Operators of break rooms, schools and stations need a glass-front drink vending machine in which a robot fetches the chosen drink and hands it over unshaken. Customers should see the stock and not have to stoop. The maker is a specialist that sells through dealers, who install and repair the machines on site. Repairs must therefore need only ordinary tools, and one person must be able to refill by hand.

Sites are indoors and often unattended, so the doors must resist a hand-held bar. Opening a door must stop everything that moves near the filler's hands.

It takes standard MDB payment devices: a five-tube coin changer (138 x 350 x 80 mm), a note validator (96 x 270 x 150 mm) and card readers.

This is a middle-priced product. The maker has a general metalworking, finishing and assembly shop, and buys castings, forgings, extrusions, pressings, turned parts, plastics, rubber, glass, woodwork, electronics and refrigeration parts from outside.

| Need | Target or limit |
|---|---|
| Yearly volume | 3,000 |
| Selections | at least 40 |
| Stock of 20 oz bottles | at least 240 |
| Drinks | 65 to 75 mm across, to 222 mm high, to 0.65 kg |
| Handling rating | 1 kg |
| Total fall of a drink, shelf to customer | at most 300 mm |
| Choice to drink in reach | at most 12 s |
| Sill of the delivery opening | at least 500 mm above the floor |
| Width, depth, height | at most 1,300 x 1,000 x 2,030 mm |
| Mass, empty | at most 400 kg |
| Supply | 120 V, 560 W, NEMA 5-15 outlet |
| Drinks in a 32 °C room | 5 °C or colder |

## Design

**The fall limit rules out dropping**

The delivery floor will lie about 617 mm up. A drink that falls there from a middle shelf at 928 mm drops 311 mm, already over the limit, and from the top shelf 827 mm. So each drink must be carried down.

| Question | Options | Choice and reason |
|---|---|---|
| Carrying | two-link arm; XY rail | Rail. The outer lanes lie 352 mm to the side of the middle, so 2.45 kg needs 8.5 N m at an arm's shoulder, besides the arm's own weight. A belt pulley needs 0.5 N m. |
| Feeding a lane | sloping shelf; level shelf with spring pusher | Pusher. With friction of 0.3 a 520 mm lane must drop 156 mm, so only four shelves at 258 mm fit in 1,290 mm: 36 lanes. |
| Releasing | a motor in each lane; passive gates worked by the robot | Passive gates: one motor instead of 45, and no wires in the shelves. |
| Driving the rail | at its foot only; at both ends | Both ends. The rollers stand 60 mm apart, so 0.1 mm of play at the foot would be 2.6 mm at the head, 1,542 mm up. |

**Five shelves of nine lanes**

The widest drink is 75 mm. With 3 mm of play and 10 mm of divider the lane pitch is 88 mm. Nine lanes take 792 mm of the 882 mm cold room. Shelves stand 258 mm apart, which leaves 6 mm over a 222 mm bottle at the stiffener of the shelf above. The pusher's travel leaves 472 mm for drinks: six bottles, or 270 in all.

Six bottles of 0.62 kg drag with about 11 N at a friction of 0.3. The constant-force spring gives 18 N.

**A gate that lets out one drink**

A plunger in the cup pushes a target under the shelf's edge by 21 mm. Two pegs on it work the gate. In the first 8 mm the rear knuckle swings 54 degrees between the first and second drinks, while the front gate turns only 12. Then the front opens, to 121 degrees in all, and a kicker sweeps the drink into the cup. The front knuckle also folds inward, so lanes are filled from the front.

The target's spring rises from 36 to 62 N. With the plunger's own spring the cam pushes 70 N at most on a 12 mm throw: 0.84 N m, against the motor's 2 N m.

**The rail and the cup**

| Axis | Needs | Has |
|---|---|---|
| X | about 7 kg (estimate) to 390 mm/s in 0.1 s: 27 N | 60 N rated, 120 N peak |
| Y | about 2.45 kg (estimate, with the rated 1 kg): 24 N to hold, 34 N to start upward in the same 0.1 s | 60 N rated, with a brake |
| Port | drum and drink, about 1 kg on a 14 mm thrust face: 9.8 N x 0.3 x 7 mm = 0.02 N m | 0.6 N m |

A 24-tooth, 5 mm pulley moves 120 mm a turn. So 60 N is 1.15 N m, and 390 mm/s is 195 rpm: 23 W from a 30 W gear motor. Y has a brake because its gear can be driven backwards by the load. X has none, so the filler can push the rail aside.

One endless belt holds both X carriages. Its two left idlers slide 8 mm each and take up 32 mm of belt.

The plunger's reaction bends the rail. With 62 N at mid-height and a second moment of about 51,000 mm4, the bow is 62 x 1,542³ / (48 x 69,000 x 51,000) = 1.3 mm. The target then moves 19.7 of its 21 mm, which must be tried on the middle shelf.

**Through the wall to the customer**

At the right wall the cup sinks. A peg on its hanging sleeve lands on a fixed lip, and the sleeve tips and sweeps the drink through a sprung flap. No extra motor is needed. The cup's floor sinks from 927 to 874 mm meanwhile, and the drink's middle passes its edge at about 900. A stainless chute leads the drink foot first into a drum with a foam pad at 617 mm, a total fall of about 285 mm. The drum turns 130 degrees to the customer, and its wall then covers the way in.

**Heat**

Foam about 36 mm thick, 31 in the right wall and 49 under the floor, lies between shell and liner, and PVC angles join them at the door opening. The walls pass about 5.1 m² x 0.78 W/m²K x 30 K = 120 W. The door has triple glazing.

The cooling unit sits on a removable deck under the lowest shelf. Its warm side is parted from the drinks by 35 mm of foam: 0.31 m² x 0.80 x 35 K = 9 W. The deck's steel pan conducts an estimated 17 W more past its slots. That is the price of a unit that lifts out whole.

**Doors and lock**

The payment devices get a warm compartment with its own door. One bolt with four hooks locks it, and three catches on the glass door reach behind it, so one lock holds both. A 3 mm steel guard covers the gap.

**Pieces, materials and processes**

| Pieces | Material | Process and what it asks |
|---|---|---|
| Shell, liner, trays, cold-room covers | steel DC01 | laser-cut, folded, powder coated; the belt cover is roll-formed because its channel is too deep for the brake |
| Legs, guard, bolt, catches, hinge plates, wall brackets | steel S355 | laser-cut, folded where needed |
| Carriages, drive brackets, deck pan | galvanised steel | laser-cut and folded, no paint |
| Discharge chute, lip, trigger | stainless 304 | laser-cut and folded |
| Door frame, tracks, rail | aluminium 6063-T6 | two extruded sections, sawn and drilled |
| Dividers, knuckles, kickers, gearboxes, sleeve | PC | injection moulded; clear, with draft |
| Targets, followers, pushers, cam | POM | injection moulded; they slide |
| Cup, slides, port, fascias, coin chutes | ABS | injection moulded; radii at the ribs |
| Belt clamps | PA6-GF30 | injection moulded |
| Refrigerant tubes | copper | bent, brazed |
| Thermal breaks | PVC | sawn angle |
| Deck hood | rigid foam | foamed in a shut mould |

The 45 sets of lane parts make at least 135,000 of each a year, which pays for their moulds. Sheet parts at 3,000 to 15,000 a year need no press tools.

Motors, rollers, belts, pulleys, glass, lock, payment devices, refrigeration units and the 150 W supply are bought.

**Wires**

Six boards share a serial bus. One cable chain lies in a channel at the top, and a second hangs beside the rail. Switches on both doors lie in series with a relay that cuts all four motors of picker and port. The cooling controls have a fuse of their own ahead of both 24 V breakers, so a jam doesn't warm the stock.

**Assembly and service**

Shell and liner are welded and coated apart, then foamed together in a jig. The X drive and its belt go in before the lower beam. Deck, grille, covers and shelves follow, then the rail with its cup, the upper beam, the mains box and the doors. The dealer adds the two wall brackets on site.

For repair the deck comes out past the rail: forward 31 mm, up 98 mm and out. The lowest shelf, grille and lower covers come off first.

**Check against the brief**

| Target | Verdict |
|---|---|
| 40 selections, 240 bottles | met: 45 and 270 |
| Drinks 65 to 75 mm, to 222 mm high | missed for tall drinks that are as wide at the top; lanes met for bottles with a 32 mm neck: 78 mm clear, 6 mm over the neck; a drink as wide at its top may be 219 mm high, under the gearboxes, but only 202 mm in the outer lanes, under the supports' arms, which misses the 222 mm: before release the buyer must say whether taller ones may be kept to the top shelf, which has no shelf above it, or the shelves must stand 222 + 6 + 50 + 2 = 280 mm apart and the machine grow by 88 mm to 1,960 mm, for which rail, belts, air duct and glass door have to be worked out anew; the tallest bottle's way under the hatch's top edge, at 1,100 mm, to be tested |
| 1 kg | met: 34 N of 60 N |
| Fall 300 mm | to be tested: about 285 mm by sum, but 310 mm if a drink tips off as soon as the sleeve moves; if one does, lip, hatch, chute and the sill of the port's way in must sit 12 mm lower |
| 12 s | met by sum: two longest runs 4.5 s, plunger 1.2 s, handover 0.8 s, port 1.4 s; 7.9 s plus ramps |
| Sill 500 mm | met: 605 mm |
| Size | met: 1,176 x 907 x 1,872 mm over screws, bezels and wall brackets |
| 400 kg | met: under 350 kg |
| 120 V, 560 W | to be tested: it holds only if the 24 V supply is at least 81% efficient, 350 + 40 + 5.7 A x 24 V / 0.81 = 559 W |
| 5 °C at 32 °C | to be tested |
| Volume 3,000, middle price | processes suit it; not costed |
| Resistance to a bar | to be tested |
| An open door stops what moves near the hands | met: either door's switch cuts all four motors, and the glass door can't open before the service door |
| MDB devices | met: changer 138 x 350 x 80 mm, validator 96 x 270 x 150 mm and two card readers have their places |
| Refilling by one person | lanes met: spring and bottles resist with 18 + 11 = 29 N; the push that moves the rail against its gear motor isn't shown and must be measured |

Two needs stay missed, and the model has no remedy for either yet: its shelves stand 258 mm apart, and its hinges have security screws.

Weak spots:
- Cans slimmer than 65 mm need a spacer in the lane.
- The hinges have security screws, because a thief can reach them. There the dealer needs a special driver, which misses the need for only ordinary tools. Before release the buyer must say whether a driver packed with each machine will do; if not, hinges whose screws lie behind the locked doors have to be worked out. The lock strikes lie there already, where security screws would guard nothing, and have ordinary M6 hexagon screws.
- A 222 mm bottle must be tilted out of the 178 mm high opening.
- The screen's top is 1,362 mm up, so keys for seated customers belong in its lower part.
- The front feet stand 110 mm behind the shell's front, so someone leaning on the open glass door could tip a machine that stands free. A 100 kg person's whole weight at the door's edge, 1,082 mm ahead of the feet, gives 1,061 N m, and the open doors add about 310. Two brackets of 4 mm steel therefore tie the shell's top to the wall. Without any help from the cabinet's weight they hold 1,371 N m / 1.827 m = 750 N. If one takes it all, its upright leg bends with 750 N x 23 mm = 17 N m, or 154 N/mm² across its holes, against a yield point of 355. The brackets also keep 50 mm free behind the shell for the condenser's air. The dealer bolts them to the shell, pushes the machine back until they touch the wall, and fixes them there before a door is first opened. Each of the four wall screws must hold 0.9 kN in that wall. Untied, the machine must not be rocked or moved with a door open.
- The fans keep running with a door open, inside the deck's hood, where grille and coil keep the filler's hands from them.
- Gearbox and rear knuckle moulds shut at under 1 degree and will wear there. Before the moulds are ordered, those faces must be drawn at 3 degrees or given replaceable inserts.

design.py (build123d, millimetres) builds the pieces and their assembly, and ends with product, the parts list, where each made piece names the folder of its shop programs. Its other words: bodies: what moves as one, the first standing still; joins: how the copies of a body hold; joints: a tree, each at 0 in the pose drawn; stops: copies that meet at the end of a range; loops: pins that close a linkage; couples: gears, screws, belts and cables; followers: pushed along until they touch; springs: their two ends; cables: drawn only; order: each copy with the way it comes from, and how far; show: about six seconds of the product at work; carries: the load of its use; yearly: how many are made in a year; spec: the ratings, loads, sizes and flows of such a product; drives: what moves each axis; tools: tool points with their payload. Part 1 of 7:

FILE: design.py
"""Glass-front drink vending machine with an XY picker: five shelves of nine lanes."""

from functools import cache
from math import atan2, copysign, cos, degrees, hypot, pi, radians, sin, tan

from build123d import *


DRAFT, SHUT_OFF = 1, 3  # on mouldings, and where the halves of a mould shut on each other
ROOT = 1  # radius at the foot of a moulded rib or thin wall
CLEAR = {2.9: 3.3, 3: 3.4, 4: 4.5, 4.2: 4.6, 4.8: 5.2, 5: 5.3, 6: 6.6}  # clearance hole for a screw
PILOT = {2.9: 2.3, 4.2: 3.2, 4.8: 3.8}  # pilot hole for a thread-forming screw
CLINCH, STUD = {4: 5.4, 6: 8.75}, 4  # holes for clinch nuts and for an M4 clinch stud
BRACKET, COVER, BOARD, SPACER, SPACER_HOLE = 2, 1, 1.6, 7, 4.1

# Cabinet. Its origin is on the floor under the front left corner.
WIDTH, DEPTH, BASE, TOP = 1175, 765, 109, 1827
SKIN, BASE_SHEET, LINER, RETURN, LAP = 1.2, 2, 1, 24, 18
LEFT, RIGHT, FLOOR, CEILING, BACK, WALL = 38, 920, 161, 1789, 727, 953  # the cold room and the service wall
REAR = DEPTH - SKIN
LINER_FRONT, BREAK_GAP, BREAK_STRIP = 12, 13, (12.5, 25, 2)  # no metal joins liner and shell: a PVC angle bridges the gap round the opening
BREAK_X, BREAK_Z = (LEFT - LINER, RIGHT + LINER), (FLOOR - LINER, CEILING + LINER)
SILL, LINER_RIM = BREAK_Z[0] - BREAK_GAP, 12
LEG_X, LEG_Y, LEG_FOOT, LEG_DEPTH, LEG_SHEET = 80, (110, 670), 18, 96, 3
LEG_OUTER, LEG_INNER_LOW, LEG_INNER_HIGH = -53, 43, 60
AIR_X, AIR_IN_Y, AIR_OUT_Z = (477, 817), (240, 290), (200, 340)  # the condenser's air
WALL_PORTS, DECK_PORT, WALL_PORT = [(175, 200), (205, 1750)], (255, 330), 26  # cable ways through the service wall; the deck's socket fills the third
DUCT_Y, DUCT_Z, DUCT_SCREW_Z, PROBE_AT = 701, (378, 1785), (500, 1100, 1700), (900, 300)
SUPPORT_Y, SUPPORT_Z, SUPPORT_WIDTH, SUPPORT_SCREW_Z = 356, (362, 1430), 22, (470, 1000, 1380)
SUPPORT_ARM, LEDGE = 50, (16, 18)  # an arm's lower edge under its tray; a ledge's width and depth
GRILLE_Y, GRILLE_TOP, GRILLE_HOLE, GRILLE_PITCH, GRILLE_ROWS, GRILLE_COLUMNS = 190, 376, 18, 23, 5, 33
GRILLE_REACH, GRILLE_LAP, GRILLE_SCREW_Z, GRILLE_LAP_TOP = 56, 16, (190, 350), 364  # its brackets leave the deck's width free, and a driver passes over them to the lowest shelf's screws
LOWER_COVER_X, LOWER_COVER_LENGTH, LOWER_COVER_Y, LOWER_COVER_Z, LOWER_COVER_SCREW_X = (44, 478), 433, 58, 239, (70, 363)
LAMP_Z, LAMP_WIDTH = (340, 1660), 14
TIE_X, TIE_Y, TIE_GAP, TIE_SHEET, TIE_WIDTH, TIE_LEG = (100, WIDTH - 100), 735, 50, 4, 60, 45  # the brackets to the building's wall, and the room that they keep behind the shell
TIE_PITCH, TIE_HOLE, TIE_HOLE_Z = 36, 9, 25

# Discharge opening in the service wall, its flap and the chute to the port.
HATCH_Y, HATCH_Z, HATCH_WALL, HATCH_FLANGE, SILL_X = (72, 188), (852, 1100), 3, 16, 908
HATCH_WELL = (174, 796)  # rear and floor of the well in which the chute runs through the wall
LIP_X, LIP_Y, LIP_TOP = 904, (56, 74), 1077  # the sleeve's peg lands here
FLAP_PIVOT, FLAP_PIN, FLAP_SWING = (929, 181), 4, 116
FLAP_PIN_ENDS = (HATCH_Z[0] - HATCH_WALL, HATCH_Z[1] + HATCH_WALL)
CHUTE_TOP, CHUTE_SLOPES, CHUTE_SHEET = 870, (56, 58), 1.5  # one face falls to the right, the other to the front
CHUTE_VALLEY, CHUTE_VALLEY_END, CHUTE_REAR = (938, 170), 1007, 183

# Glass door.
DOOR_X, DOOR_Z, FRAME_FACE, DOOR_FRONT, DOOR_BACK = (3, 952), (110, 1826), 33, -48, -10
GLASS_Y, GLASS_INSET, BORDER = (-38.5, -13.5), 23.5, 0.5
CHANNEL_INSET, GLAZING_Y = 20.5, (-40.5, -12)  # the frame leaves 3 round the glass and 1.5 on each face
WINDOW_WIDTH, WINDOW_Z, WINDOW_RADIUS = 792, (483, 1674), 12
PORT_INSET, PORT_Y = 15.6, (-38.5, -17.5)  # screw ports of the frame
HINGE_Y, HINGE_INSET, HINGE_PIN, HINGE_PLATE, DOOR_SWING = -29, 9.5, 8, 5, 95
HINGE_BOLTS = [(20, 20), (50, 42)]
STAY_DOOR, STAY_CABINET, STAY_WIDTH, STAY_SHEET, STAY_PIN, STAY_SHOULDER, STAY_NUT = (190, -18), (213, 25), 20, 3, 8, 5, (9.4, 5, 60)
GASKET_SQUEEZE, CATCH_Y, CATCH_Z = 2.5, -0.9, (300, 1030, 1620)  # catches and hooks give up 0.4 of the squeeze
CATCH_SHEET, CATCH_WIDTH, CATCH_REACH, CATCH_SCREW_PITCH = 3, 100, 30, 70

# Service door. Its origin is on the floor under the middle of the fascia.
COLUMN_X, FASCIA_WIDTH, FASCIA_Z, FASCIA_ARCH, SEAM = 1062, 226, (95, 1834), 6, 986
PAN_X, PAN_FRONT, PAN_BACK, PAN_SHEET = (-92, 112), -48.5, -4, 2
FASCIA_SKIRT, FASCIA_FACE, FASCIA_WALL, FASCIA_CHIN = -57, -83.5, 3, 20
FACE_TOP, FACE_HALF = 1761, (97, 99, 89)  # half the flat face's width at the bottom, the middle and the top
INSERT_Z, INSERT_HALF, INSERT_RADIUS, INSERT_SHEET, BEAD = (580, 1748), (79, 88), 16, 2, 3
FASCIA_BOSSES = [(-81, 260), (81, 260), (-81, 540), (81, 540), (-81, 940), (81, 940), (-50, 1010), (50, 1010), (-76, 1680), (76, 1680)]
SCREEN, SCREEN_Z, SCREEN_RIM = (137, 229), 1248, 2.5
SWIPE, NOTE, COIN = (-66, 985, 21, 240), (6, 1076, 84, 27), (71, 1072, 19, 57)  # bezels: x, z, width, height
SLITS = {SWIPE: (2.5, 222), NOTE: (70, 4), COIN: (3.5, 32)}
BEZEL_GATES, BEZEL_NOTCH = {SWIPE: (SWIPE[2] / 2, 0), NOTE: (0, NOTE[3] / 2), COIN: (COIN[2] / 2, 0)}, 5  # each is gated behind its rim, over a notch in the insert
LOCK, LOCK_SIZE, LOCK_CYLINDER_X, LOCK_TURN = (4, 831), (94, 42), 30, 90
HANDLE, HANDLE_DEPTH, HANDLE_SHANK, HANDLE_POP, LOCK_BARREL = (82, 30), 8, 20, 14, 17
LOCK_CRANK, LOCK_CRANK_Y, BOLT_SHEET, BOLT_X, BOLT_Y, BOLT_ARM_Y, BOLT_ARM = 16, (-45, -42), 4, -89.5, (-29, -6), -37, 24
STRIKE_Z, STRIKE_SHEET, STRIKE_Y, STRIKE_LEGS, STRIKE_SLOT = (200, 500, 1140, 1720), 3, (3, 68), (37, 32), (12, 28)
BOLT_HOOK, BOLT_NOSE, BOLT_DRAW, BOLT_GUIDE_Z = 22, 13, 3, [z + 20 for z in STRIKE_Z] + [760, 880]  # a guide at each hook, and one each side of the arm
GUARD_SHEET, GUARD_LEGS = 3, (18.5, 16)
MOUTH, MOUTH_Z, MOUTH_RADIUS, MOUTH_BEAD = 144, (605, 783), 15, 2
COIN_CUP_Z, COIN_CUP_HALF, COIN_CUP_RIM, COIN_CUP_BACK = (368, 503), (56, 49), -72, -26
COIN_FLAP_PIVOT, COIN_FLAP_FOOT, COIN_FLAP_HALF, COIN_FLAP_SWING = (-74.2, 492), 404, (50, 46), 32.3  # its foot stops on the cup's back wall, clear of the sides
COIN_FLAP_LIP, COIN_FLAP_BOW = (416, 2.2), 4  # the level and width of its bowed lip
COIN_TRAY_Z, COIN_TRAY_HALF, COIN_TRAY_FRONT, COIN_TRAY_WALL = (381, 401), (32, 41), (-68, -77), 2
SWIPE_READER, TAP_READER, READER_EAR = (SWIPE[0], 1025, 20, 134), (0, 972, 72, 64), 13  # x, z, width, height
VALIDATOR_Z, MAIN_BOARD_Z = (1040, 1310), 1470

# Delivery port, behind the fascia.
DRUM_Y, DRUM_RADIUS, DRUM_Z, DRUM_ARC, DRUM_SILL, DRUM_TURN = 40, 66, (604, 918), (-15, 195), 14, 130
FUNNEL_HEIGHT, FUNNEL_FOOT, FUNNEL_OFFSET, FUNNEL_WALL = 100, 38, 20, 2.3
HOUSING_RADIUS, HOUSING_Z, HOUSING_EARS = 76, (600, 930), [(-79.5, -8), (81, 20), (48, 105)]
ENTRY_ARC, ENTRY_SILL = (75, 185), 722  # the way in from the chute
LANDING_PAD, FLOOR_RIBS, FLOOR_RIB_DEPTH = (74, 10), (-21, -7, 7, 21), 20  # they take the drink's fall
HALL_RADIUS, HALL_ANGLE, PORT_BOARD_AT = 45, 350, (30, 92)
SIGHT_RADIUS, SIGHT_ANGLE, SIGHT_HOLE = 21, 205, 10  # the drink sensor looks down here, midway between the drink's places with the port open and shut

# Coin handling and the mains box in the service compartment.
COIN_PANEL_Y, COIN_PANEL_Z, CHANGER_X, CHANGER_Z = 310, (360, 1000), (1010, 1148), (610, 960)
CASH_BOX_X, CASH_BOX_FRONT, CASH_BOX_TOP, CASH_BOX_WALL, SHELF_LIP = (1020, 1160), 232, 490, 2.5, 10
CASH_BOX_GATE, GATE_RELIEF = (sum(CASH_BOX_X) / 2, (CASH_BOX_FRONT + COIN_PANEL_Y) / 2), 12  # the stub of its sprue stands in a hole of the shelf
COIN_X, COIN_SLOPE, THROAT_Z, THROAT_LENGTH, THROAT_SECTION = 1131, 12, 1070.5, 36, (14, 36, 1.5)
COIN_MOUTH, COIN_FLARE, COIN_TROUGH, COIN_RUN, COIN_SCREWS = (-42, 1043), (20, 12), (10, 30, 2), (284, 328), [(16, 110), (16, 230)]  # the coin chute's floor starts at its mouth
RETURN_MOUTH, RETURN_SLOPE, RETURN_OUTLET, RETURN_WALL = (-19, 430), 27, 44, (36, 2.5)  # the return chute's floor ends at its mouth
RETURN_X, RETURN_RUN, RETURN_SCREWS, COIN_WINDOW = (-51, 85), (250, 338), [(-54, 150), (76, 150)], (442, 56, 40)
MAINS_Y, MAINS_Z, MAINS_DEPTH, MAINS_SHEET = (470, 760), (1200, 1460), 90, 1.5
SUPPLY_AT, ENVIRONMENT_AT, SWITCH_Y, SWITCH_Z = (660, 1390), (590, 1270), 10, CATCH_Z[-1]

# Cooling deck.
DECK_X, DECK_Y, DECK_TOP, DECK_GASKET, REAR_GASKET, DECK_MAT = (104, 860), (215, 720), 173, 11.5, 12, 8
DECK_RIB_X, DECK_RIB_Y, DECK_RIB, DECK_EARTH_STUD = (110, 835), (385, 590), 40, (806, 545)
HOOD_X, HOOD_FRONT, HOOD_TOP, HOOD_WALL, COLD_X = (116, 856), 222, 374, 15, (130, 424)
WARM_WALL, WARM_CORNER = 35, 30  # the foam between the warm tunnel and the cold room; its round corner leaves a driver room at the deck's right screw
WARM_X, WARM_FRONT, WARM_TOP = (457, HOOD_X[1] - WARM_WALL), AIR_IN_Y[0], HOOD_TOP - WARM_WALL
DOME, DOME_RISE, DOME_SLOPE = (156, 186), 20, 45  # over the compressor, inside and outside; the lowest shelf's tongues pass either side of it
CONDENSER_FACE, EVAPORATOR_FACE, COIL_DEPTH, FIN_PITCH = (320, 160), (290, 180), 60, 14
CONDENSER_AT, EVAPORATOR_AT, FAN_SIZE, FAN_GAP = (652, 335), (277, 335), 150, 65
COMPRESSOR_AT, COMPRESSOR_FOOT, DECK_CLAMP_AT = (687, 590), 14, (86, 690)
CONDENSATE_AT, CONDENSATE_PAN, WICKS, WICK = (522, 587), (120, 254, 18), 5, (3, 130, 110)
LEAD_AT, LEAD_NOTCH, LEAD_PLUG = (520, 215), (26, 56), 12  # in the hood's right wall
DRAIN_AT, DRAIN_X, FAN_LEAD_Y = (20, 25), 482, 447  # the spigot on the drip tray, and where its hose and a fan's lead cross the hood

# Shelves. A lane's origin is the middle of its front edge, on top of the tray.
SHELVES, SHELF_PITCH, LOWEST_SHELF = 5, 258, 412
LANES, LANE_PITCH, MIDDLE_LANE = 9, 88, 494
TRAY_FRONT, TRAY_X, TRAY_LENGTH, TRAY_SHEET, TRAY_LIP = 181, (-418, 403), 520, 1.5, 17
SHELF_Z = [LOWEST_SHELF + SHELF_PITCH * k for k in range(SHELVES)]
LANE_X = [LANE_PITCH * (k - LANES // 2) for k in range(LANES)]
TONGUE_X, TONGUE_WIDTH, TONGUE_DROP = (-330, 0, 330), 40, 18
STIFFENER_Y, STIFFENER_HEIGHT, STIFFENER_EAR = (150, 175), 24, 14
TRAY_SCREW_X, TRAY_SCREW_Z = (TRAY_X[0] + STIFFENER_EAR / 2, TRAY_X[1] - STIFFENER_EAR / 2), -39  # under the gearboxes
SLIDE_WIDTH, SLIDE_END, SLIDE_UNDER, SLIDE_FACE, SLIDE_TOP, RAMP = 64, 516, 2.8, 4.8, 6, 20
SLIDE_NOSE, SLIDE_FLARE, SLIDE_RIBS, SLIDE_SLIT, SLIDE_GATE = -3, 3, (12, 16, 20, 24, 28), (27, 30), (18, SLIDE_END / 2)
SLIDE_HOOKS, SLIDE_HOOK_ROOM, SLIDE_LEG, SLIDE_TOE, SLIDE_PIP = (44, 496), (0.1, 1.6), 2.4, 6, (110, 112.6)  # the rear hook has room to shrink and grow
LEG_THICKNESS, BARB, COAT_ROOM = 1.6, 0.6, 0.3  # a barb leaves room for the tray's powder coat
PUSHER_WIDTH, PUSHER_HEIGHT, PUSHER_FOOT, PUSHER_Y, COIL, COIL_BORE, COIL_WIDTH = 28, 130, 36, 87, 33, 28.8, 19
PUSHER_STOP = 72  # the pusher follows the last drink this far, so that the kicker meets it from behind and can't wedge it on the divider
STRIP, STRIP_HOOK = 0.3, 2.5  # the spring's thickness, and how far its hook reaches under the slide
DIVIDER_X, DIVIDER_RIB, DIVIDER_FOOT, DIVIDER_HEIGHT, DIVIDER_FRONT = (-5, -2.8), 5, 7, 72, (11, 129)  # a lane is 78 clear
DIVIDER_LEGS, DIVIDER_TAB, DIVIDER_SCREW, DIVIDER_POSTS = (138, 490), (38, 44), (1.8, 120), (93, 126, 150)

# Gates, for drinks 65 to 75 across. Kicker and front knuckle share one axis and the rear knuckle has its own; all open clockwise seen from above.
GATE_X, GATE_PIN_Y, GATE_HEIGHT = -LANE_PITCH / 2, 27, 100
FRONT_KNUCKLE, FRONT_KNUCKLE_Z, KNUCKLE = (30, 65), (12, GATE_HEIGHT), 3.4  # length, and angle from straight ahead with the gate shut; thickness
KNUCKLE_FOLD, KNUCKLE_LEAF, KNUCKLE_EYE_TOP, DOG_REACH = 115, 27, 90, 7.4  # folded, its shorter lower leaf clears the rear knuckle
KNUCKLE_WIRE, KNUCKLE_COIL, KNUCKLE_SPRING_Z = 0.5, 7, (KNUCKLE_EYE_TOP + 0.5, KNUCKLE_EYE_TOP + 7)
KICKER, KICKER_Z, KICKER_FOOT = 50, (55, 75), 45
BLADE, BLADE_X, HOOK = 3.2, -3.4, (6.8, 15)  # the kicker lies in a window of the divider, and its tip hooks toward the lane
REAR_AXIS, REAR_KNUCKLE, REAR_KNUCKLE_Z = (1, GATE_PIN_Y + 34), 27, (9, 45)  # swung in, it points at the second drink and holds it as a strut
REAR_POST, REAR_TRUNNION, DIVIDER_EYE, GATE_HUB, GATE_PLAY, FOLLOWER_TOP = 7, 4, 2.6, 10, 0.3, 11.6
DRIVE_PIN, DRIVE_JOURNAL, DRIVE_PIN_Z = 5, 4.8, (-0.4, KICKER_Z[1] - 2, GATE_HEIGHT + 4)  # hexagon up to its shoulder, round above
PEG, PEG_TOP, FORK_WALL, FORK_UNDER, REAR_FORK = 5, -4.3, 2.3, -8.2, 22.3
GATE_PEG, GATE_SLOT_ANGLE = (-4.5, -15), 258  # the target's peg in the follower, from the gate's axis: 12 degrees in the first 8 mm, so that the queue can't open the gate, and 121 in all
REAR_PEG, REAR_SLOT_ANGLE = (-6.5, -2), 174  # its peg in the rear knuckle, from that axis: 54 degrees in the first 8 mm, before the second drink arrives, and 73 in all
GEARBOX_Y, GEARBOX_WIDTH, GEARBOX_FLOOR, GEARBOX_WALL, GEARBOX_LEG, GEARBOX_WING = (6.2, 133), 33, -30.2, 2, 5, 18
GEARBOX_LEG_X, GEARBOX_REAR_LEG, GEARBOX_LUG, GEARBOX_LUG_Y = GEARBOX_WIDTH / 2 - GEARBOX_WALL + GEARBOX_LEG / 2, 3.6, 10, 100
TARGET_UNDER, TARGET_PLATE, TARGET_PAD, TARGET_NOSE, TARGET_END, TARGET_TAIL, TARGET_STROKE, TARGET_SPARE = -30, (-11.5, -8.4), (28, -18), -3, 67, 90, 21, 1
TARGET_SPRING = dict(wire=1.4, outer=11.5, active_coils=26, free_length=93, fitted_length=63.7)  # 36 to 62 N
TARGET_SPRING_Z, TARGET_GUIDE = -24.2, 38  # the spring's axis, and the length of the tongue in it

# Picker. The rail's origin is on the floor under the middle of the cup, the cup's on its own floor.
CUP_X, CUP_Y, CUP_FLOOR = 493, 128, 1132
CUP_OFFSET, CUP_RISE = -2, 4.2  # the cup stops this far beside a lane's middle, and this far above its tray
X_RANGE, Y_RANGE, HANDOVER_X = (-356, 368), (-720, 335), 365  # every working place lies 3 or more inside the stops
RAIL_WIDTH, RAIL_DEPTH, RAIL_WEB, RAIL_FACE, RAIL_Z = 40, 14, 3, -66, (252, 1780)
ROLLER, ROLLER_WIDTH, ROLLER_PLANE, ROLLER_OFFSET = 22, 7, 5, 29.05
TRACK_Z, TRACK_Y, TRACK_X, TRACK_BOLTS = (204, 1746), 5, (42, 916), (-330, 0, 330)
X_CARRIAGE_X, X_CARRIAGE_WIDTH, X_CARRIAGE_TOP, X_ROLLER_X = -34, 84, 46, 30
X_CARRIAGE_SCREWS = [(x, y) for y in (13, 33) for x in (-11, 11)]
BELT_PITCH, BELT_WIDTH, BELT_BACK, BELT_ROOT, BELT_TIP, TEETH = 5, 9, 0.9, 0.6, 2.6, 24  # HTD 5M; from the pitch line
PITCH_RADIUS, FLANGE_RADIUS, PLAIN_RADIUS = TEETH * BELT_PITCH / 2 / pi, 21.5, 10
PULLEY_REACH, X_BRACKET_Y = 21.5, 49  # from a bracket's face to the middle of the belt
X_IDLER_X, X_CORNER_X, X_PLAIN_X, X_BOARD_X = 66, 895, 893, 790  # the belt's two upright runs lie close to the wall, out of the shelves' way
X_WHEEL_DROP, IDLER_SHEET, WALL_FLANGE_Y = 4, 2.5, 124  # two wheels stand lower, so that their neighbours' flanges pass
X_TAKE_UP, TENSION_NECK, TRACK_SET = (60.5, 68.5), 1.5, 2  # how far each idler slides, and how far a track is set up or down to the rail
X_PLAIN_RISE = PITCH_RADIUS + BELT_BACK + PLAIN_RADIUS
KEEPER, KEEPER_WIRE, KEEPER_ARM = 14, 1.6, 42
BELT_COVER_X, BELT_COVER_Y, BELT_COVER_Z, BUMPER, WALL_BUMPER = 900, (14, 37), (247, 1699), 7, 3
Y_PULLEY_Y, Y_PULLEY_Z = 83, (276, 1748)
RAIL_COVER_X, RAIL_COVER_Y, RAIL_COVER_Z, RAIL_COVER_SCREW_Z = (-96, -63), (59, 150), (255, 1776), (263, 278, 1712)
RAIL_SCREW_Z, Y_BOARD_AT, CABLE_BUSH = (262, 275, 1713, 1766), (-8, 128), 12.5
MOTOR, MOTOR_LENGTH, MOTOR_BRAKE, MOTOR_PILOT, MOTOR_BOLTS, MOTOR_SHAFT = 42, 92, 18, 22, 32, 8
SMALL_MOTOR, SMALL_MOTOR_LENGTH, SMALL_MOTOR_BOLTS, SMALL_SHAFT = 28, 66, 20, 6
CROSS_PIN, CROSS_PIN_LENGTH, CROSS_PIN_Z = 2, 12, -8.5  # in the small motors' shafts
CLAMP_LENGTH, CLAMP_REACH, CLAMP_BOSS, CLAMP_FOOT, CLAMP_FOOT_HOLE, CLAMP_SCREWS = 24, 15.5, 8.9, 12.1, 9.5, (-6.5, 6.5)
CHAIN_WIDTH, CHAIN_HEIGHT, CHAIN_PITCH, CHAIN_RADIUS = 13, 12, 20, 25
Y_CHAIN_AT, Y_CHAIN_RUNS = (-86.5, 141, 700), (200, 400)  # middle of the loop; lengths of the fixed and the moving run
X_CHAIN_AT, X_CHAIN_RUNS = (672, 159.5, 1747), (200, 200)
CHANNEL_Y, CHANNEL_SCREW_X, CHANNEL_HOLE = 169, (150, 480, 810), (410, 1732)
Y_CARRIAGE_Y, Y_CARRIAGE_Z, Y_ROLLER_Z, Y_CLAMP_Z = (92, 174), (-120, 84), (-96, 54), (-8, 22)
CUP_SCREWS, CUP_PLATE_SCREWS, HARNESS_HOLE = [(y, z) for y in (98, 160) for z in (-114, 76)], [(85, -110), (85, 50)], (163, -4)
UPRIGHT_X, UPRIGHT_Y, UPRIGHT_Z, CUP_WALL = (-62, -39), (78, 174), (-152, 196), 2.5
TUB_RIGHT, TUB_Y, TUB_BOTTOM, TUB_SKIRT, TUB_SCREWS = 45, (75, 173), -115, -56, [(110, -121), (148, -121), (167, 6)]
PLUNGER_X, PLUNGER_Z, PLUNGER, PLUNGER_TAIL, PLUNGER_STROKE = -49, -28, 8, 6, 24
CAM_AT, CAM_RADIUS, TRIGGER_SHEET, TRIGGER_DEPTH = (112, -66), 18, 1.5, 12
TRIGGER_Y = CAM_AT[0] + CAM_RADIUS - PLUNGER_STROKE / 2
PLUNGER_SPRING = dict(wire=0.7, outer=11, active_coils=10, free_length=58, fitted_length=41.2)
CUP_BOARD_AT, CUP_SENSOR_AT, DRINK_PAD = (131, 40), (128, 95), (24, 40, 8)  # the sensor looks at the straight wall of the shortest can
REED_Z, HOME_MAGNET = -134, (10, 5)  # the reed stands upright, on the axis of the magnet under it
CUP_SWITCHES = [(y, -104) for y in (TRIGGER_Y - 8, TRIGGER_Y + TRIGGER_SHEET + PLUNGER_STROKE + 8)]  # back and out
SWITCH_PRESS, SWITCH_TRAVEL, SWITCH_PEGS, HOME_PRESS, HOME_TRAVEL = 1.8, 3, (-4, 4), 3, 6
SLEEVE_PIVOT, SLEEVE_PIN, SLEEVE_FRONT, SLEEVE_REAR, SLEEVE_SWING, SLEEVE_PEG = (-48, 181), 5, 81.3, 158, 30, (49.3, 154)

# Boards: length and width. Their holes lie BOARD_EDGE inside the corners.
BOARDS, BOARD_EDGE = {"axis": (90, 42), "cup": (70, 52), "port": (64, 42), "main": (130, 90), "environment": (120, 80)}, 4
SOCKETS = {"axis": {"bus": (-26, 16), "home": (-8, 16), "motor": (22, 16), "link": (-26, -16), "encoder": (20, -16)},  # the middle of each socket
           "cup": {"bus": (18, 21), "motor": (2, 21), "switches": (-16, 21), "drink": (0, -21)},
           "port": {"bus": (-12, 16), "motor": (12, 16), "shut": (-14, -16), "drink": (0, -16), "open": (14, -16)},
           "main": {"bus": (42, 39), "screen": (14, 39), "payment": (-14, 38), "port": (-42, 39), "changer": (42, -37)},
           "environment": {"breakers": (-38, 34), "supply": (-21, 34), "mains": (8, 33), "deck": (36, 33), "door": (-42, -35), "x": (-26, -35), "y": (-10, -35), "switches": (6, -35), "lamps": (22, -35), "probe": (36, -35)}}

# The drinks of each shelf from the top, and each kind's shape and colour.
STOCK = ["cola cola cola cola cola lime cola cola cola",
         "lime cherry cola cherry milk milk water cola lime",
         "water water milk nectar grape nectar nectar lemon grape",
         "mango berry nectar grape lemon energy orange lime isotonic",
         "lime lemon cola soda soda citrus coffee nectar cola"]
DRINKS = {"cola": ("bottle", "#211512"), "lime": ("bottle", "#2f9e35"), "cherry": ("bottle", "#c22a3c"), "water": ("bottle", "#7fb2e0"), "lemon": ("bottle", "#d9dc8e"), "orange": ("bottle", "#ec6a1a"),
          "mango": ("sport", "#dd6e22"), "berry": ("sport", "#c8283a"), "isotonic": ("sport", "#1673c4"), "milk": ("jar", "#ece9e2"), "nectar": ("jar", "#edb91c"), "grape": ("jar", "#2e1b28"),
          "energy": ("tall can", "#2a5fb4"), "soda": ("can", "#4f7fc4"), "citrus": ("can", "#8cc63f"), "coffee": ("can", "#3a3d42")}
DRINK_SHAPES = {"bottle": (36.5, 222, 15), "sport": (37.5, 204, 21), "jar": (33, 180, 20), "tall can": (33, 168, 27), "can": (33, 122, 26)}  # radius, height, radius at the top; 20 oz bottles, 12 and 16 oz cans
DRINK_GRAMS = {"bottle": 620, "sport": 620, "jar": 480, "tall can": 500, "can": 385}


# ---------------------------------------------------------------- Sketches and features
# A sketch across x is drawn in (y, z), one across y in (x, z), one across z in (x, y).
def across(axis, level):
    return {"x": Plane.YZ.offset(level), "y": Plane.XZ.offset(-level), "z": Plane.XY.offset(level)}[axis]


def polar(radius, angle, centre=(0, 0)):
    return centre[0] + radius * cos(radians(angle)), centre[1] + radius * sin(radians(angle))


def grid(us, vs):
    return [(u, v) for u in us for v in vs]


def both(half, middle=0):
    return middle - half, middle + half


def poly(*points):
    """A closed outline; a third number rounds that corner."""
    with BuildSketch() as sketch:
        corners = [p[:2] for p in points]
        area = sum(a[0] * b[1] - b[0] * a[1] for a, b in zip(corners, corners[1:] + corners[:1]))
        Polygon(*(corners if area > 0 else corners[::-1]), align=None)
        for p in points:
            if len(p) > 2 and p[2]:
                fillet(sketch.vertices().sort_by_distance((p[0], p[1], 0))[0], p[2])
    return sketch.sketch


def rect(u0, u1, v0, v1, radius=0):
    return rects([((u0 + u1) / 2, (v0 + v1) / 2)], abs(u1 - u0), abs(v1 - v0), radius)


def repeated(sketch, centres):
    face = sketch.face()
    return Sketch([face.moved(Pos(*centre)) for centre in centres])


def rects(centres, width, height, radius=0):
    with BuildSketch() as sketch:
        RectangleRounded(width, height, radius) if radius else Rectangle(width, height)
    return repeated(sketch, centres)


def discs(centres, diameter):
    with BuildSketch() as sketch:
        Circle(diameter / 2)
    return repeated(sketch, centres)


def disc(diameter, u=0, v=0):
    return discs([(u, v)], diameter)


def hexagon(across_flats, u=0, v=0):
    with BuildSketch() as sketch, Locations((u, v)):
        RegularPolygon(across_flats / 2, 6, major_radius=False)
    return sketch.sketch


def slot(start, end, width):
    run = Vector(end) - Vector(start)
    with BuildSketch() as sketch, Locations((Vector(start) + Vector(end)) / 2):
        SlotCenterToCenter(run.length, width, rotation=degrees(atan2(run.Y, run.X)))
    return sketch.sketch


def flatted(diameter, over_flat, u=0, v=0):
    """A shaft's section with one flat, which looks toward +v."""
    with BuildSketch() as sketch:
        add(disc(diameter, u, v))
        add(rect(u - diameter, u + diameter, v + over_flat - diameter / 2, v + diameter), mode=Mode.SUBTRACT)
    return sketch.sketch


def less(outline, *holes):
    with BuildSketch() as sketch:
        add(outline)
        for hole in holes:
            add(hole, mode=Mode.SUBTRACT)
    return sketch.sketch


def merged(*outlines):
    with BuildSketch() as sketch:
        for outline in outlines:
            add(outline)
    return sketch.sketch


def bent(thickness, *points, radius=None):
    """A section of bent sheet. The points run along one face, the metal lies to their left, and the inside radius is one thickness unless given."""
    inner, line = radius or thickness, [Vector(p) for p in points]
    ways = [(b - a).normalized() for a, b in zip(line, line[1:])]
    lefts = [Vector(-w.Y, w.X) for w in ways]
    near, far = [(*points[0], 0)], [(*tuple(line[0] + lefts[0] * thickness)[:2], 0)]
    for k in range(1, len(line) - 1):
        outside = ways[k - 1].cross(ways[k]).Z > 0
        mitre = line[k] + (lefts[k - 1] + lefts[k]) * (thickness / (1 + lefts[k - 1].dot(lefts[k])))
        near.append((*points[k], inner + thickness * outside))
        far.append((mitre.X, mitre.Y, inner + thickness * (not outside)))
    return poly(*near, points[-1], tuple(line[-1] + lefts[-1] * thickness)[:2], *far[::-1])


def pad(axis, sketch, start, end, draft=0, mode=Mode.ADD):
    """Extrudes a sketch along an axis from one level to another; with draft it narrows toward the end."""
    plane = across(axis, start)
    way = Vector(*(float(axis == a) for a in "xyz")) * copysign(1, end - start)
    solids = [Solid.extrude(plane * face, way * abs(end - start)) for face in sketch.faces()]
    if draft:
        neutral = Plane(plane.origin, z_dir=way)
        solids = [s.draft([f for f in s.faces() if abs(f.normal_at().dot(way)) < 0.5], neutral, draft) for s in solids]
    add(solids, mode=mode)


def cut(axis, sketch, start, end, draft=0):
    pad(axis, sketch, start, end, draft, Mode.SUBTRACT)


def block(x0, x1, y0, y1, z0, z1, mode=Mode.ADD):
    pad("z", rect(x0, x1, y0, y1), z0, z1, mode=mode)


def pocket(x0, x1, y0, y1, z0, z1):
    block(x0, x1, y0, y1, z0, z1, Mode.SUBTRACT)


def holes(axis, centres, diameter, start, end):
    cut(axis, discs(centres, diameter), start, end)


def edges_at(body, axis, level, longer=0):
    """The edges that lie on one level."""
    k = "xyz".index(axis)
    return [edge for edge in body.edges() if edge.length > longer and all(abs(tuple(edge @ t)[k] - level) < 0.01 for t in (0, 0.3, 1))]


def inside_corners(body, edges):
    """Those of the edges in which two faces meet in a hollow corner."""
    solid, sides, corners = body.solid(), [(face, set(face.edges())) for face in body.faces()], []
    for edge in edges:
        middle = edge @ 0.5
        first, *others = (face.normal_at(middle) for face, rim in sides if edge in rim)
        if others and first.get_angle(others[0]) > 45 and solid.is_inside(middle + (first - others[0]) * 0.05):
            corners.append(edge)
    return corners


def cove(body, axis, level, radius, longer=0):
    """Rounds the corners in which walls and ribs stand on the face at this level."""
    fillet(inside_corners(body, edges_at(body, axis, level, longer)), radius)


def gripping_hole(section, size, mouth, floor, band=3):
    """A moulded socket along z: it fits over a straight band at its floor, and opens with draft toward its mouth."""
    seat = floor + copysign(band, mouth - floor)
    cut("z", section(size), seat, floor)
    cut("z", section(size + 2 * abs(mouth - seat) * tan(radians(0.55))), mouth, seat, 0.55)


def turned(*points, mode=Mode.ADD):
    """Revolves a profile of (radius, z) about the z axis."""
    revolve(Plane.XZ * poly(*points), Axis.Z, mode=mode)


# ---------------------------------------------------------------- Hole patterns that two pieces share
SUPPORT_SCREWS, DUCT_SCREWS = grid([SUPPORT_Y + 13], SUPPORT_SCREW_Z), grid([DUCT_Y - 12], DUCT_SCREW_Z)
GRILLE_BRACKET_SCREWS, GRILLE_SCREWS = grid([GRILLE_Y + 14], GRILLE_SCREW_Z), grid(both((RIGHT - LEFT + GRILLE_LAP) / 2 - GRILLE_REACH, (LEFT + RIGHT) / 2), GRILLE_SCREW_Z)
LOWER_COVER_SCREWS = [(start + x, LOWER_COVER_Z + 10) for start in LOWER_COVER_X for x in LOWER_COVER_SCREW_X]
SIDE_SCREWS = SUPPORT_SCREWS + DUCT_SCREWS + GRILLE_BRACKET_SCREWS
HATCH_SCREWS = grid((HATCH_Y[0] - 10, HATCH_Y[1] + 10), (HATCH_WELL[1] - 10, HATCH_Z[1] + 10))
LIP_SCREWS = grid([HATCH_Y[0] - 10], (LIP_TOP - 26, LIP_TOP - 12))
BELT_COVER_SCREWS = grid([BELT_COVER_Y[1] + 11], (320, 1080, 1630))
TRACK_MIDDLE, IDLER_BRACKET_X = sum(TRACK_X) / 2, sum(X_TAKE_UP) / 2
BEAM_SCREWS = grid([TRACK_MIDDLE + x for x in (-350, -140, 140, 350)], [38])
IDLER_BRACKET_SCREWS, CORNER_BRACKET_SCREWS = grid(both(14, IDLER_BRACKET_X), (64, 92)), grid((842, 862), [80])
LOW_FLANGE_SCREWS, HIGH_FLANGE_SCREWS = (grid((76, WALL_FLANGE_Y - 8), [level + way * rise for rise in (12, 72)]) for level, way in ((FLOOR, 1), (CEILING, -1)))
DECK_SCREWS, SOCKET_SCREW_PITCH = grid((180, 844), [DECK_Y[0] - 10]), 27
SOCKET_SCREWS = list(zip(*(both(SOCKET_SCREW_PITCH / 2, middle) for middle in DECK_PORT)))
CHANNEL_SCREWS = grid(CHANNEL_SCREW_X, [CHANNEL_Y + 14])
STRIKE_BOLT_Y, STRIKE_BOLT_DROP = (20, 54), 20
STRIKE_BOLTS, SWITCH_BRACKET_SCREWS = grid(STRIKE_BOLT_Y, [z - STRIKE_BOLT_DROP for z in STRIKE_Z]), grid([SWITCH_Y + 18], both(14, SWITCH_Z))
CHUTE_SCREWS, WALL_EARTH_STUD, LINER_EARTH_STUD = [(51, 814), (199, 830), (215, 830)], (430, 1300), (170, 227)
MAINS_RAIL_Z, MAINS_RAIL = (MAINS_Z[0] - 19, MAINS_Z[1] + 19), 30
MAINS_SCREWS = grid((WALL + 30, WALL + 72), MAINS_RAIL_Z)
WALL_SCREWS = SWITCH_BRACKET_SCREWS + CHUTE_SCREWS
RIGHT_SCREWS = HATCH_SCREWS + LIP_SCREWS + BELT_COVER_SCREWS + LOW_FLANGE_SCREWS + HIGH_FLANGE_SCREWS
HINGE_NUTS = HINGE_BOLTS + [(WIDTH - x, y) for x, y in HINGE_BOLTS]
TIE_NUTS = grid([u for x in TIE_X for u in both(TIE_PITCH / 2, x)], [TIE_Y])  # the first two lie over the foam
STAY_NUTS, STAY_PINS = ([(x, y), (WIDTH - x, y)] for x, y in (STAY_CABINET, STAY_DOOR))
INLET_AT = (WALL + 50, MAINS_Z[0] + 50)


def board_holes(kind, u=0, v=0):
    length, width = BOARDS[kind]
    return grid(both(length / 2 - BOARD_EDGE, u), both(width / 2 - BOARD_EDGE, v))


def hatch_outline(grow):
    (y0, y1), (z0, z1), (step, floor) = HATCH_Y, HATCH_Z, HATCH_WELL
    return poly((y0 - grow, floor - grow), (step + grow, floor - grow), (step + grow, z0 - grow), (y1 + grow, z0 - grow), (y1 + grow, z1 + grow), (y0 - grow, z1 + grow))


def hatch_opening(relief=0):
    return hatch_outline(HATCH_WALL + 0.3 + relief)


# ---------------------------------------------------------------- Cabinet
def make_side_panel():
    with BuildPart() as panel:
        pad("z", bent(SKIN, (RETURN, REAR), (0, REAR), (0, 0), (RETURN, 0), radius=2 * SKIN), *both((TOP - BASE) / 2))
    return panel.part


def end_pan(thickness, nuts, front=RETURN):
    """The top or the base: a pan that lies between the side panels, its outer face at z = 0."""
    half = WIDTH / 2
    pad("x", bent(thickness, (0, front), (0, 0), (REAR, 0), (REAR, RETURN)), *both(half - RETURN - 0.3))
    pad("y", bent(thickness, (SKIN - half, RETURN), (SKIN - half, 0), (half - SKIN, 0), (half - SKIN, RETURN)), 3 * thickness, REAR - 3 * thickness)
    holes("z", [(x - half, y) for x, y in nuts], CLINCH[6], -1, thickness + 1)


def make_top_panel():
    with BuildPart() as panel:
        end_pan(SKIN, HINGE_NUTS + TIE_NUTS)
    return panel.part


def make_base_panel():
    with BuildPart() as panel:
        end_pan(BASE_SHEET, HINGE_NUTS + STAY_NUTS, SILL - BASE)
        cut("z", rects(grid([AIR_X[0] + 10 + 16 * k - WIDTH / 2 for k in range(21)], [sum(AIR_IN_Y) / 2]), 12, 46), -1, BASE_SHEET + 1)
    return panel.part


def make_back_panel():
    with BuildPart() as panel:
        block(3, WIDTH - 3, REAR, DEPTH, BASE + 3, TOP - 3)
        cut("y", rects(grid([AIR_X[0] + 10 + 16 * k for k in range(21)], [AIR_OUT_Z[0] + 22 + 48 * k for k in range(3)]), 10, 40), REAR, DEPTH)
        cut("y", rects([INLET_AT], 40, 40), REAR, DEPTH)
    return panel.part


def make_service_wall():
    low, high = BASE + BASE_SHEET, TOP - SKIN
    with BuildPart() as wall:
        pad("z", bent(SKIN, (BREAK_X[1] + BREAK_GAP, 0), (WALL, 0), (WALL, REAR), (WALL - RETURN, REAR), radius=2 * SKIN), SILL + 0.3, TOP - RETURN - 0.3)
        pad("y", bent(SKIN, (WALL - LAP, low), (WALL, low), (WALL, high), (WALL - LAP, high)), 6, REAR - 6)
        cut("x", hatch_opening(), WALL - SKIN, WALL)
        holes("x", WALL_PORTS + [DECK_PORT], WALL_PORT, WALL - SKIN, WALL)
        holes("x", STRIKE_BOLTS, CLINCH[6], WALL - SKIN, WALL)
        holes("x", WALL_SCREWS, PILOT[4.2], WALL - SKIN, WALL)
        holes("x", [WALL_EARTH_STUD], STUD, WALL - SKIN, WALL)
    return wall.part


def liner_side(face, way):
    """A side of the cold room; way points from its face into the room."""
    low, high = FLOOR - LINER, CEILING + LINER
    upright = [(face, LINER_FRONT), (face, BACK + LINER), (face + way * LAP, BACK + LINER)]
    level = [(face + way * LAP, low), (face, low), (face, high), (face + way * LAP, high)]
    pad("z", bent(LINER, *upright[::way]), FLOOR + 2, CEILING - 2)
    pad("y", bent(LINER, *level[::way]), BREAK_STRIP[1] + 2, BACK - 3)
    holes("x", SIDE_SCREWS, PILOT[4.2], face, face - way * LINER)


def make_left_liner():
    with BuildPart() as liner:
        liner_side(LEFT, 1)
        holes("z", IDLER_BRACKET_SCREWS, CLEAR[4.2], FLOOR - 2 * LINER, CEILING + 2 * LINER)  # two screws of each idler bracket pass its laps
    return liner.part


def make_right_liner():
    with BuildPart() as liner:
        liner_side(RIGHT, -1)
        cut("x", hatch_opening(ROOT), RIGHT, RIGHT + LINER)  # clear of the radius behind the frame's flange
        holes("x", WALL_PORTS + [DECK_PORT], WALL_PORT, RIGHT, RIGHT + LINER)
        holes("x", RIGHT_SCREWS, PILOT[4.2], RIGHT, RIGHT + LINER)
        holes("x", SOCKET_SCREWS, PILOT[2.9], RIGHT, RIGHT + LINER)
        holes("x", [LINER_EARTH_STUD], STUD, RIGHT, RIGHT + LINER)
    return liner.part


def make_liner_floor():
    with BuildPart() as liner:
        pad("x", bent(LINER, (BACK, FLOOR - LINER_RIM), (BACK, FLOOR), (LINER_FRONT, FLOOR)), LEFT + 1.2, RIGHT - 1.2)
        cut("z", rect(*AIR_X, *AIR_IN_Y), FLOOR - LINER, FLOOR)
        holes("z", BEAM_SCREWS + IDLER_BRACKET_SCREWS + CORNER_BRACKET_SCREWS + DECK_SCREWS, PILOT[4.2], FLOOR - LINER, FLOOR)
        holes("z", [DECK_CLAMP_AT], CLINCH[6], FLOOR - LINER, FLOOR)
    return liner.part


def make_liner_ceiling():
    with BuildPart() as liner:
        pad("x", bent(LINER, (LINER_FRONT, CEILING), (BACK, CEILING), (BACK, CEILING + LINER_RIM)), LEFT + 1.2, RIGHT - 1.2)
        holes("z", BEAM_SCREWS + IDLER_BRACKET_SCREWS + CORNER_BRACKET_SCREWS + CHANNEL_SCREWS, PILOT[4.2], CEILING, CEILING + LINER)
    return liner.part


def make_liner_back():
    with BuildPart() as liner:
        block(LEFT + 1.2, RIGHT - 1.2, BACK, BACK + LINER, FLOOR - LINER_RIM, CEILING + LINER_RIM)
        cut("y", rect(*AIR_X, *AIR_OUT_Z), BACK, BACK + LINER)
    return liner.part


BREAK_LENGTHS = (BREAK_Z[1] - BREAK_Z[0] + 2 * BREAK_STRIP[0], BREAK_X[1] - BREAK_X[0])

def thermal_break(length):
    """An angle whose long leg is glued behind the liner's edge; the short one closes the front as far as the shell."""
    front, side, wall = BREAK_STRIP
    pad("z", poly((0, 0), (front, 0), (front, wall), (wall, wall), (wall, side), (0, side)), *both(length / 2))


def make_side_thermal_break():
    with BuildPart() as strip:
        thermal_break(BREAK_LENGTHS[0])
    return strip.part


def make_end_thermal_break():
    with BuildPart() as strip:
        thermal_break(BREAK_LENGTHS[1])
    return strip.part


def make_insulation():
    """The foam between shell and liner, kept clear of their laps and of the screws' tips."""
    x0, x1, z0, z1, lap, rim, strip = SKIN, WALL - SKIN, BASE + BASE_SHEET, TOP - SKIN, 4.2, RETURN + 2, BREAK_STRIP[2]
    brackets = BEAM_SCREWS + IDLER_BRACKET_SCREWS + CORNER_BRACKET_SCREWS
    with BuildPart() as foam:
        block(x0 + lap, x1 - lap, 4.2, REAR - lap, z0 + lap, z1 - lap)
        block(x0, x1, 4.2, REAR - rim, z0 + rim, z1 - rim)
        block(x0 + rim, x1 - rim, 4.2, REAR, z0 + rim, z1 - rim)
        block(x0 + rim, x1 - rim, 4.2, REAR - rim, z0, z1)
        pocket(LEFT - LINER, RIGHT + LINER, 0, BACK + LINER, FLOOR - LINER, CEILING + LINER)
        pocket(LEFT, RIGHT, BACK - 2, BACK + LINER, FLOOR - LINER_RIM - 0.5, CEILING + LINER_RIM + 0.5)
        cut("y", merged(rect(*BREAK_X, BREAK_Z[0] - strip, BREAK_Z[1] + strip), rects(grid((BREAK_X[0] - strip / 2, BREAK_X[1] + strip / 2), [sum(BREAK_Z) / 2]), strip, BREAK_LENGTHS[0])), 0, BREAK_STRIP[1])
        for x in (LEFT - LINER, RIGHT - LAP - 0.5):
            pocket(x, x + LAP + 1.5, 0, BACK + 2 * LINER, FLOOR - 2 * LINER, CEILING + 2 * LINER)
        cut("x", hatch_opening(), RIGHT, WALL)
        cut("z", rect(*AIR_X, *AIR_IN_Y), BASE, FLOOR)
        cut("y", rect(*AIR_X, *AIR_OUT_Z), BACK, DEPTH)
        holes("x", WALL_PORTS + [DECK_PORT], WALL_PORT, RIGHT, WALL)
        for axis, places, size, face, depth in (("x", SIDE_SCREWS, 5, LEFT, -14), ("x", SIDE_SCREWS + RIGHT_SCREWS + SOCKET_SCREWS, 5, RIGHT, 14), ("x", WALL_SCREWS, 5, WALL, -14), ("x", STRIKE_BOLTS, 13, WALL, -14),
                                                ("z", brackets + DECK_SCREWS, 5, FLOOR, -14), ("z", brackets + CHANNEL_SCREWS, 5, CEILING, 14),
                                                ("z", [DECK_CLAMP_AT], 13, FLOOR, -16), ("z", HINGE_BOLTS + [STAY_CABINET], 13, BASE, 14), ("z", HINGE_BOLTS + TIE_NUTS[:2], 13, TOP, -14)):
            cut(axis, rects(places, size, size), face, face + depth)
    return foam.part


def make_leg():
    """Its origin is on the floor under the leveller."""
    t, half = LEG_SHEET, LEG_DEPTH / 2
    with BuildPart() as leg:
        pad("y", bent(t, (LEG_OUTER, BASE), (LEG_OUTER, LEG_FOOT), (LEG_INNER_LOW, LEG_FOOT), (LEG_INNER_HIGH, BASE - 0.6)), *both(half - 2 * t - 1))
        pad("x", bent(t, (-half, BASE), (-half, LEG_FOOT), (half, LEG_FOOT), (half, BASE)), LEG_OUTER + 2 * t + 1, LEG_INNER_LOW - 2 * t - 1)
        for y in (-half, half - t):
            pad("y", poly((LEG_OUTER, BASE), (LEG_OUTER, LEG_FOOT + 12), (LEG_INNER_LOW + 2, LEG_FOOT + 12), (LEG_INNER_HIGH, BASE)), y, y + t)
        holes("z", [(0, 0)], 13.5, LEG_FOOT, LEG_FOOT + t)
    return leg.part


def make_leveller():
    with BuildPart() as leveller:
        turned((0, 0), (17, 0, 2), (17, 7, 3), (9, 10), (0, 10))
        pad("z", hexagon(18), 10, 16)
        pad("z", disc(12), 16, 55)
    return leveller.part


def make_wall_bracket():
    """It ties the shell's top to the building's wall, so that nobody can tip the machine by an open door. Its origin is on the shell's top, midway between its screws."""
    t, wall = TIE_SHEET, DEPTH + TIE_GAP - TIE_Y
    with BuildPart() as bracket:
        pad("x", bent(t, (-20, 0), (wall, 0), (wall, TIE_LEG)), *both(TIE_WIDTH / 2))
        holes("z", grid(both(TIE_PITCH / 2), [0]), CLEAR[6], 0, t)
        holes("y", grid(both(TIE_PITCH / 2), [TIE_HOLE_Z]), TIE_HOLE, wall - t, wall)
    return bracket.part


def make_air_duct():
    """The false back, up which the cold air rises; it also carries the trays' tongues."""
    lanes = [MIDDLE_LANE + x for x in LANE_X]
    with BuildPart() as duct:
        pad("z", bent(SKIN, (RIGHT, DUCT_Y - 22), (RIGHT, DUCT_Y + SKIN), (LEFT, DUCT_Y + SKIN), (LEFT, DUCT_Y - 22)), *DUCT_Z)
        for span in ((LEFT + 4, COLD_X[0]), (COLD_X[1], RIGHT - 4)):  # shut below, but for the hood's outlet
            pad("x", bent(SKIN, (DUCT_Y, DUCT_Z[0] + 10), (DUCT_Y, DUCT_Z[0] - 2.5), (BACK - 0.5, DUCT_Z[0] - 2.5)), *span)
        cut("y", rects([(MIDDLE_LANE + x, z - TONGUE_DROP + 2) for x in TONGUE_X for z in SHELF_Z], TONGUE_WIDTH + 2, 7), DUCT_Y, DUCT_Y + SKIN)
        cut("y", rects([(x, z + rise) for x in lanes for z in SHELF_Z for rise in (50, 70)], 42, 7), DUCT_Y, DUCT_Y + SKIN)
        holes("x", DUCT_SCREWS, CLEAR[4.2], LEFT, RIGHT)
    return duct.part


def tray_support(face, way, tray_edge, screw_x):
    """An angle with an arm under each shelf. The shelf stands on the arm's ledge, screwed or not, and slides out over it."""
    t, (width, depth), spine = TRAY_SHEET, LEDGE, face + way * SUPPORT_WIDTH
    ledge = MIDDLE_LANE + tray_edge + way * (STIFFENER_EAR + 2)
    pad("z", bent(t, *[(face, SUPPORT_Y + 26), (face, SUPPORT_Y), (spine, SUPPORT_Y)][::way]), *SUPPORT_Z)
    for z in SHELF_Z:
        top = z - STIFFENER_HEIGHT
        pad("y", rect(spine, ledge + way * width, z - SUPPORT_ARM, top - 2 * t), SUPPORT_Y, SUPPORT_Y + t)
        pad("x", bent(t, (SUPPORT_Y + t, z - SUPPORT_ARM), (SUPPORT_Y + t, top), (SUPPORT_Y - depth, top)), ledge, ledge + way * width)
    holes("x", SUPPORT_SCREWS, CLEAR[4.2], face, face + way * t)
    holes("y", grid([MIDDLE_LANE + screw_x], [z + TRAY_SCREW_Z for z in SHELF_Z]), PILOT[4.2], SUPPORT_Y, SUPPORT_Y + t)


def make_left_tray_support():
    with BuildPart() as support:
        tray_support(LEFT, 1, TRAY_X[0], TRAY_SCREW_X[0])
    return support.part


def make_right_tray_support():
    with BuildPart() as support:
        tray_support(RIGHT, -1, TRAY_X[1], TRAY_SCREW_X[1])
    return support.part


def make_grille_bracket():
    """Its origin lies on the wall, midway between its screws. The same piece stands on the right, turned over."""
    t, face, middle = TRAY_SHEET, GRILLE_Y + COVER, sum(GRILLE_SCREW_Z) / 2
    with BuildPart() as bracket:
        pad("z", bent(t, (0, face + 24), (0, face), (GRILLE_REACH, face)), *both(GRILLE_LAP_TOP - middle))
        holes("x", [(y, z - middle) for y, z in GRILLE_BRACKET_SCREWS], CLEAR[4.2], 0, t)
        holes("y", grid([GRILLE_REACH - GRILLE_LAP / 2], [z - middle for z in GRILLE_SCREW_Z]), PILOT[4.2], face, face + t)
    return bracket.part


def make_return_grille():
    """The perforated panel under the lowest shelf. Its four screws face the door, and it passes the rail."""
    first, (left, right) = (LEFT + RIGHT - (GRILLE_COLUMNS - 0.5) * GRILLE_PITCH) / 2, (LEFT + GRILLE_REACH, RIGHT - GRILLE_REACH)
    vents = [(first + GRILLE_PITCH * (k + row % 2 / 2), GRILLE_TOP - 20 - 20 * row) for row in range(GRILLE_ROWS) for k in range(GRILLE_COLUMNS)]
    with BuildPart() as grille:
        block(left - GRILLE_LAP, right + GRILLE_LAP, GRILLE_Y, GRILLE_Y + COVER, FLOOR + 1, GRILLE_LAP_TOP)
        pad("x", bent(COVER, (GRILLE_Y + 10, GRILLE_TOP), (GRILLE_Y, GRILLE_TOP), (GRILLE_Y, GRILLE_LAP_TOP)), left + 2, right - 2)
        holes("y", vents, GRILLE_HOLE, GRILLE_Y, GRILLE_Y + COVER)
        holes("y", LOWER_COVER_SCREWS, PILOT[4.2], GRILLE_Y, GRILLE_Y + COVER)
        holes("y", GRILLE_SCREWS, CLEAR[4.2], GRILLE_Y, GRILLE_Y + COVER)
    return grille.part


def make_lower_cover():
    """Half of the shelf over the X motor and its board; its front flange stands on the floor. Each half lifts out with the rail pushed over the other."""
    with BuildPart() as cover:
        pad("x", bent(COVER, (GRILLE_Y - COVER, LOWER_COVER_Z + 19), (GRILLE_Y - COVER, LOWER_COVER_Z), (LOWER_COVER_Y, LOWER_COVER_Z), (LOWER_COVER_Y, LOWER_COVER_Z - 13)), 0, LOWER_COVER_LENGTH)
        block(56, 242, LOWER_COVER_Y, LOWER_COVER_Y + COVER, FLOOR, LOWER_COVER_Z - 5)
        holes("y", grid(LOWER_COVER_SCREW_X, [LOWER_COVER_Z + 10]), CLEAR[4.2], GRILLE_Y - COVER, GRILLE_Y)
    return cover.part


def make_lamp():
    with BuildPart() as lamp:
        pad("z", poly((0, -LAMP_WIDTH / 2), (4, -LAMP_WIDTH / 2, 2), (4, LAMP_WIDTH / 2, 2), (0, LAMP_WIDTH / 2)), *LAMP_Z)
    return lamp.part


def make_grommet():
    """A foam-rubber bush for a cable way through the service wall."""
    with BuildPart() as grommet:
        turned((9, 0), (WALL_PORT / 2, 0), (WALL_PORT / 2, WALL - RIGHT), (16, WALL - RIGHT), (16, WALL - RIGHT + 3), (9, WALL - RIGHT + 3))
    return grommet.part


def make_discharge_frame():
    (y0, y1), (z0, z1), (step, floor), wall, face = HATCH_Y, HATCH_Z, HATCH_WELL, HATCH_WALL, RIGHT - 2
    with BuildPart() as frame:
        pad("x", rect(y0 - HATCH_FLANGE, y1 + HATCH_FLANGE, floor - HATCH_FLANGE, z1 + HATCH_FLANGE, 4), face, RIGHT)
        pad("x", hatch_outline(wall), RIGHT, WALL, 0.6)
        cove(frame, "x", RIGHT, ROOT)
        cut("x", hatch_outline(0), RIGHT, WALL, -0.6)
        cut("x", merged(rect(y0 + 6, y1, z0, z1), rect(y0 + 6, step, z0 - 3.5, z0)), face, RIGHT)
        pad("x", rect(y0 - wall, y1 + wall, z0 - 12 - wall, z0 - 12), face, SILL_X, DRAFT)
        pad("x", rect(y0 - 1, y0 + 6, z0 + 4, z1 - 4), RIGHT, FLAP_PIVOT[0] - 6.5)  # the flap shuts on this
        cove(frame, "x", face, ROOT, longer=y1 - y0)
        cove(frame, "x", FLAP_PIVOT[0] - 6.5, ROOT)
        cove(frame, "x", RIGHT, ROOT, longer=50)
        holes("x", HATCH_SCREWS + LIP_SCREWS, CLEAR[4.2], face, RIGHT)
        holes("z", [FLAP_PIVOT], FLAP_PIN - 0.05, z0 - wall - 1, z1 + wall + 1)  # the wall's opening keeps the pin in
    return frame.part


def make_discharge_lip():
    face = RIGHT - 2
    with BuildPart() as lip:
        pad("y", bent(TRAY_SHEET, (face, LIP_TOP - 33), (face, LIP_TOP), (LIP_X, LIP_TOP)), *LIP_Y)
        holes("x", LIP_SCREWS, CLEAR[4.2], face - TRAY_SHEET, face)
    return lip.part


def make_discharge_flap():
    """Its origin lies on its hinge, at the floor. The face that sleeve and drink slide on is smooth; the ribs are behind it."""
    z0, z1, reach = HATCH_Z[0] + 0.8, HATCH_Z[1] - 0.8, FLAP_PIVOT[1] - HATCH_Y[0] - 1.5
    with BuildPart() as flap:
        pad("x", rect(-reach, 0, z0, z1), -6.5, -4)
        pad("x", rects(grid([-38 - 12 * k for k in range(6)], [(z0 + z1) / 2]), 1.6, z1 - z0 - 30), -4, -2)
        for z in (z0 + 1.5, z1 - 13):
            pad("x", rect(-5, 5, z - 1.5, z + 1.5), -6.5, 4.5, 0.6)
        holes("z", [(0, 0)], FLAP_PIN + 0.3, z0 - 1, z1 + 1)
    return flap.part


def make_flap_pin():
    with BuildPart() as pin:
        pad("z", disc(FLAP_PIN), *FLAP_PIN_ENDS)
    return pin.part


def make_flap_spring():
    """A torsion spring round the pin: one leg lies on the flap, the other on the frame's rear wall."""
    wire, rear = 0.8, HATCH_Y[1] - FLAP_PIVOT[1] + 0.2
    with BuildPart() as spring:
        pad("z", less(disc(8), disc(8 - 2 * wire)), 0, 7)
        pad("y", disc(wire, -4 + wire / 2, wire / 2 + 0.1), 0, -22)
        pad("z", slot(polar(3.6, 100), (20, rear - wire / 2), wire), 7 - wire, 7)
    return spring.part


def on_chute(x, y):
    """The point of the chute's face above (x, y)."""
    right, front = (tan(radians(slope)) for slope in CHUTE_SLOPES)
    return Vector(x, y, CHUTE_TOP - min(right * (x - SILL_X), right * (CHUTE_VALLEY[0] - SILL_X) - front * (y - CHUTE_VALLEY[1])))
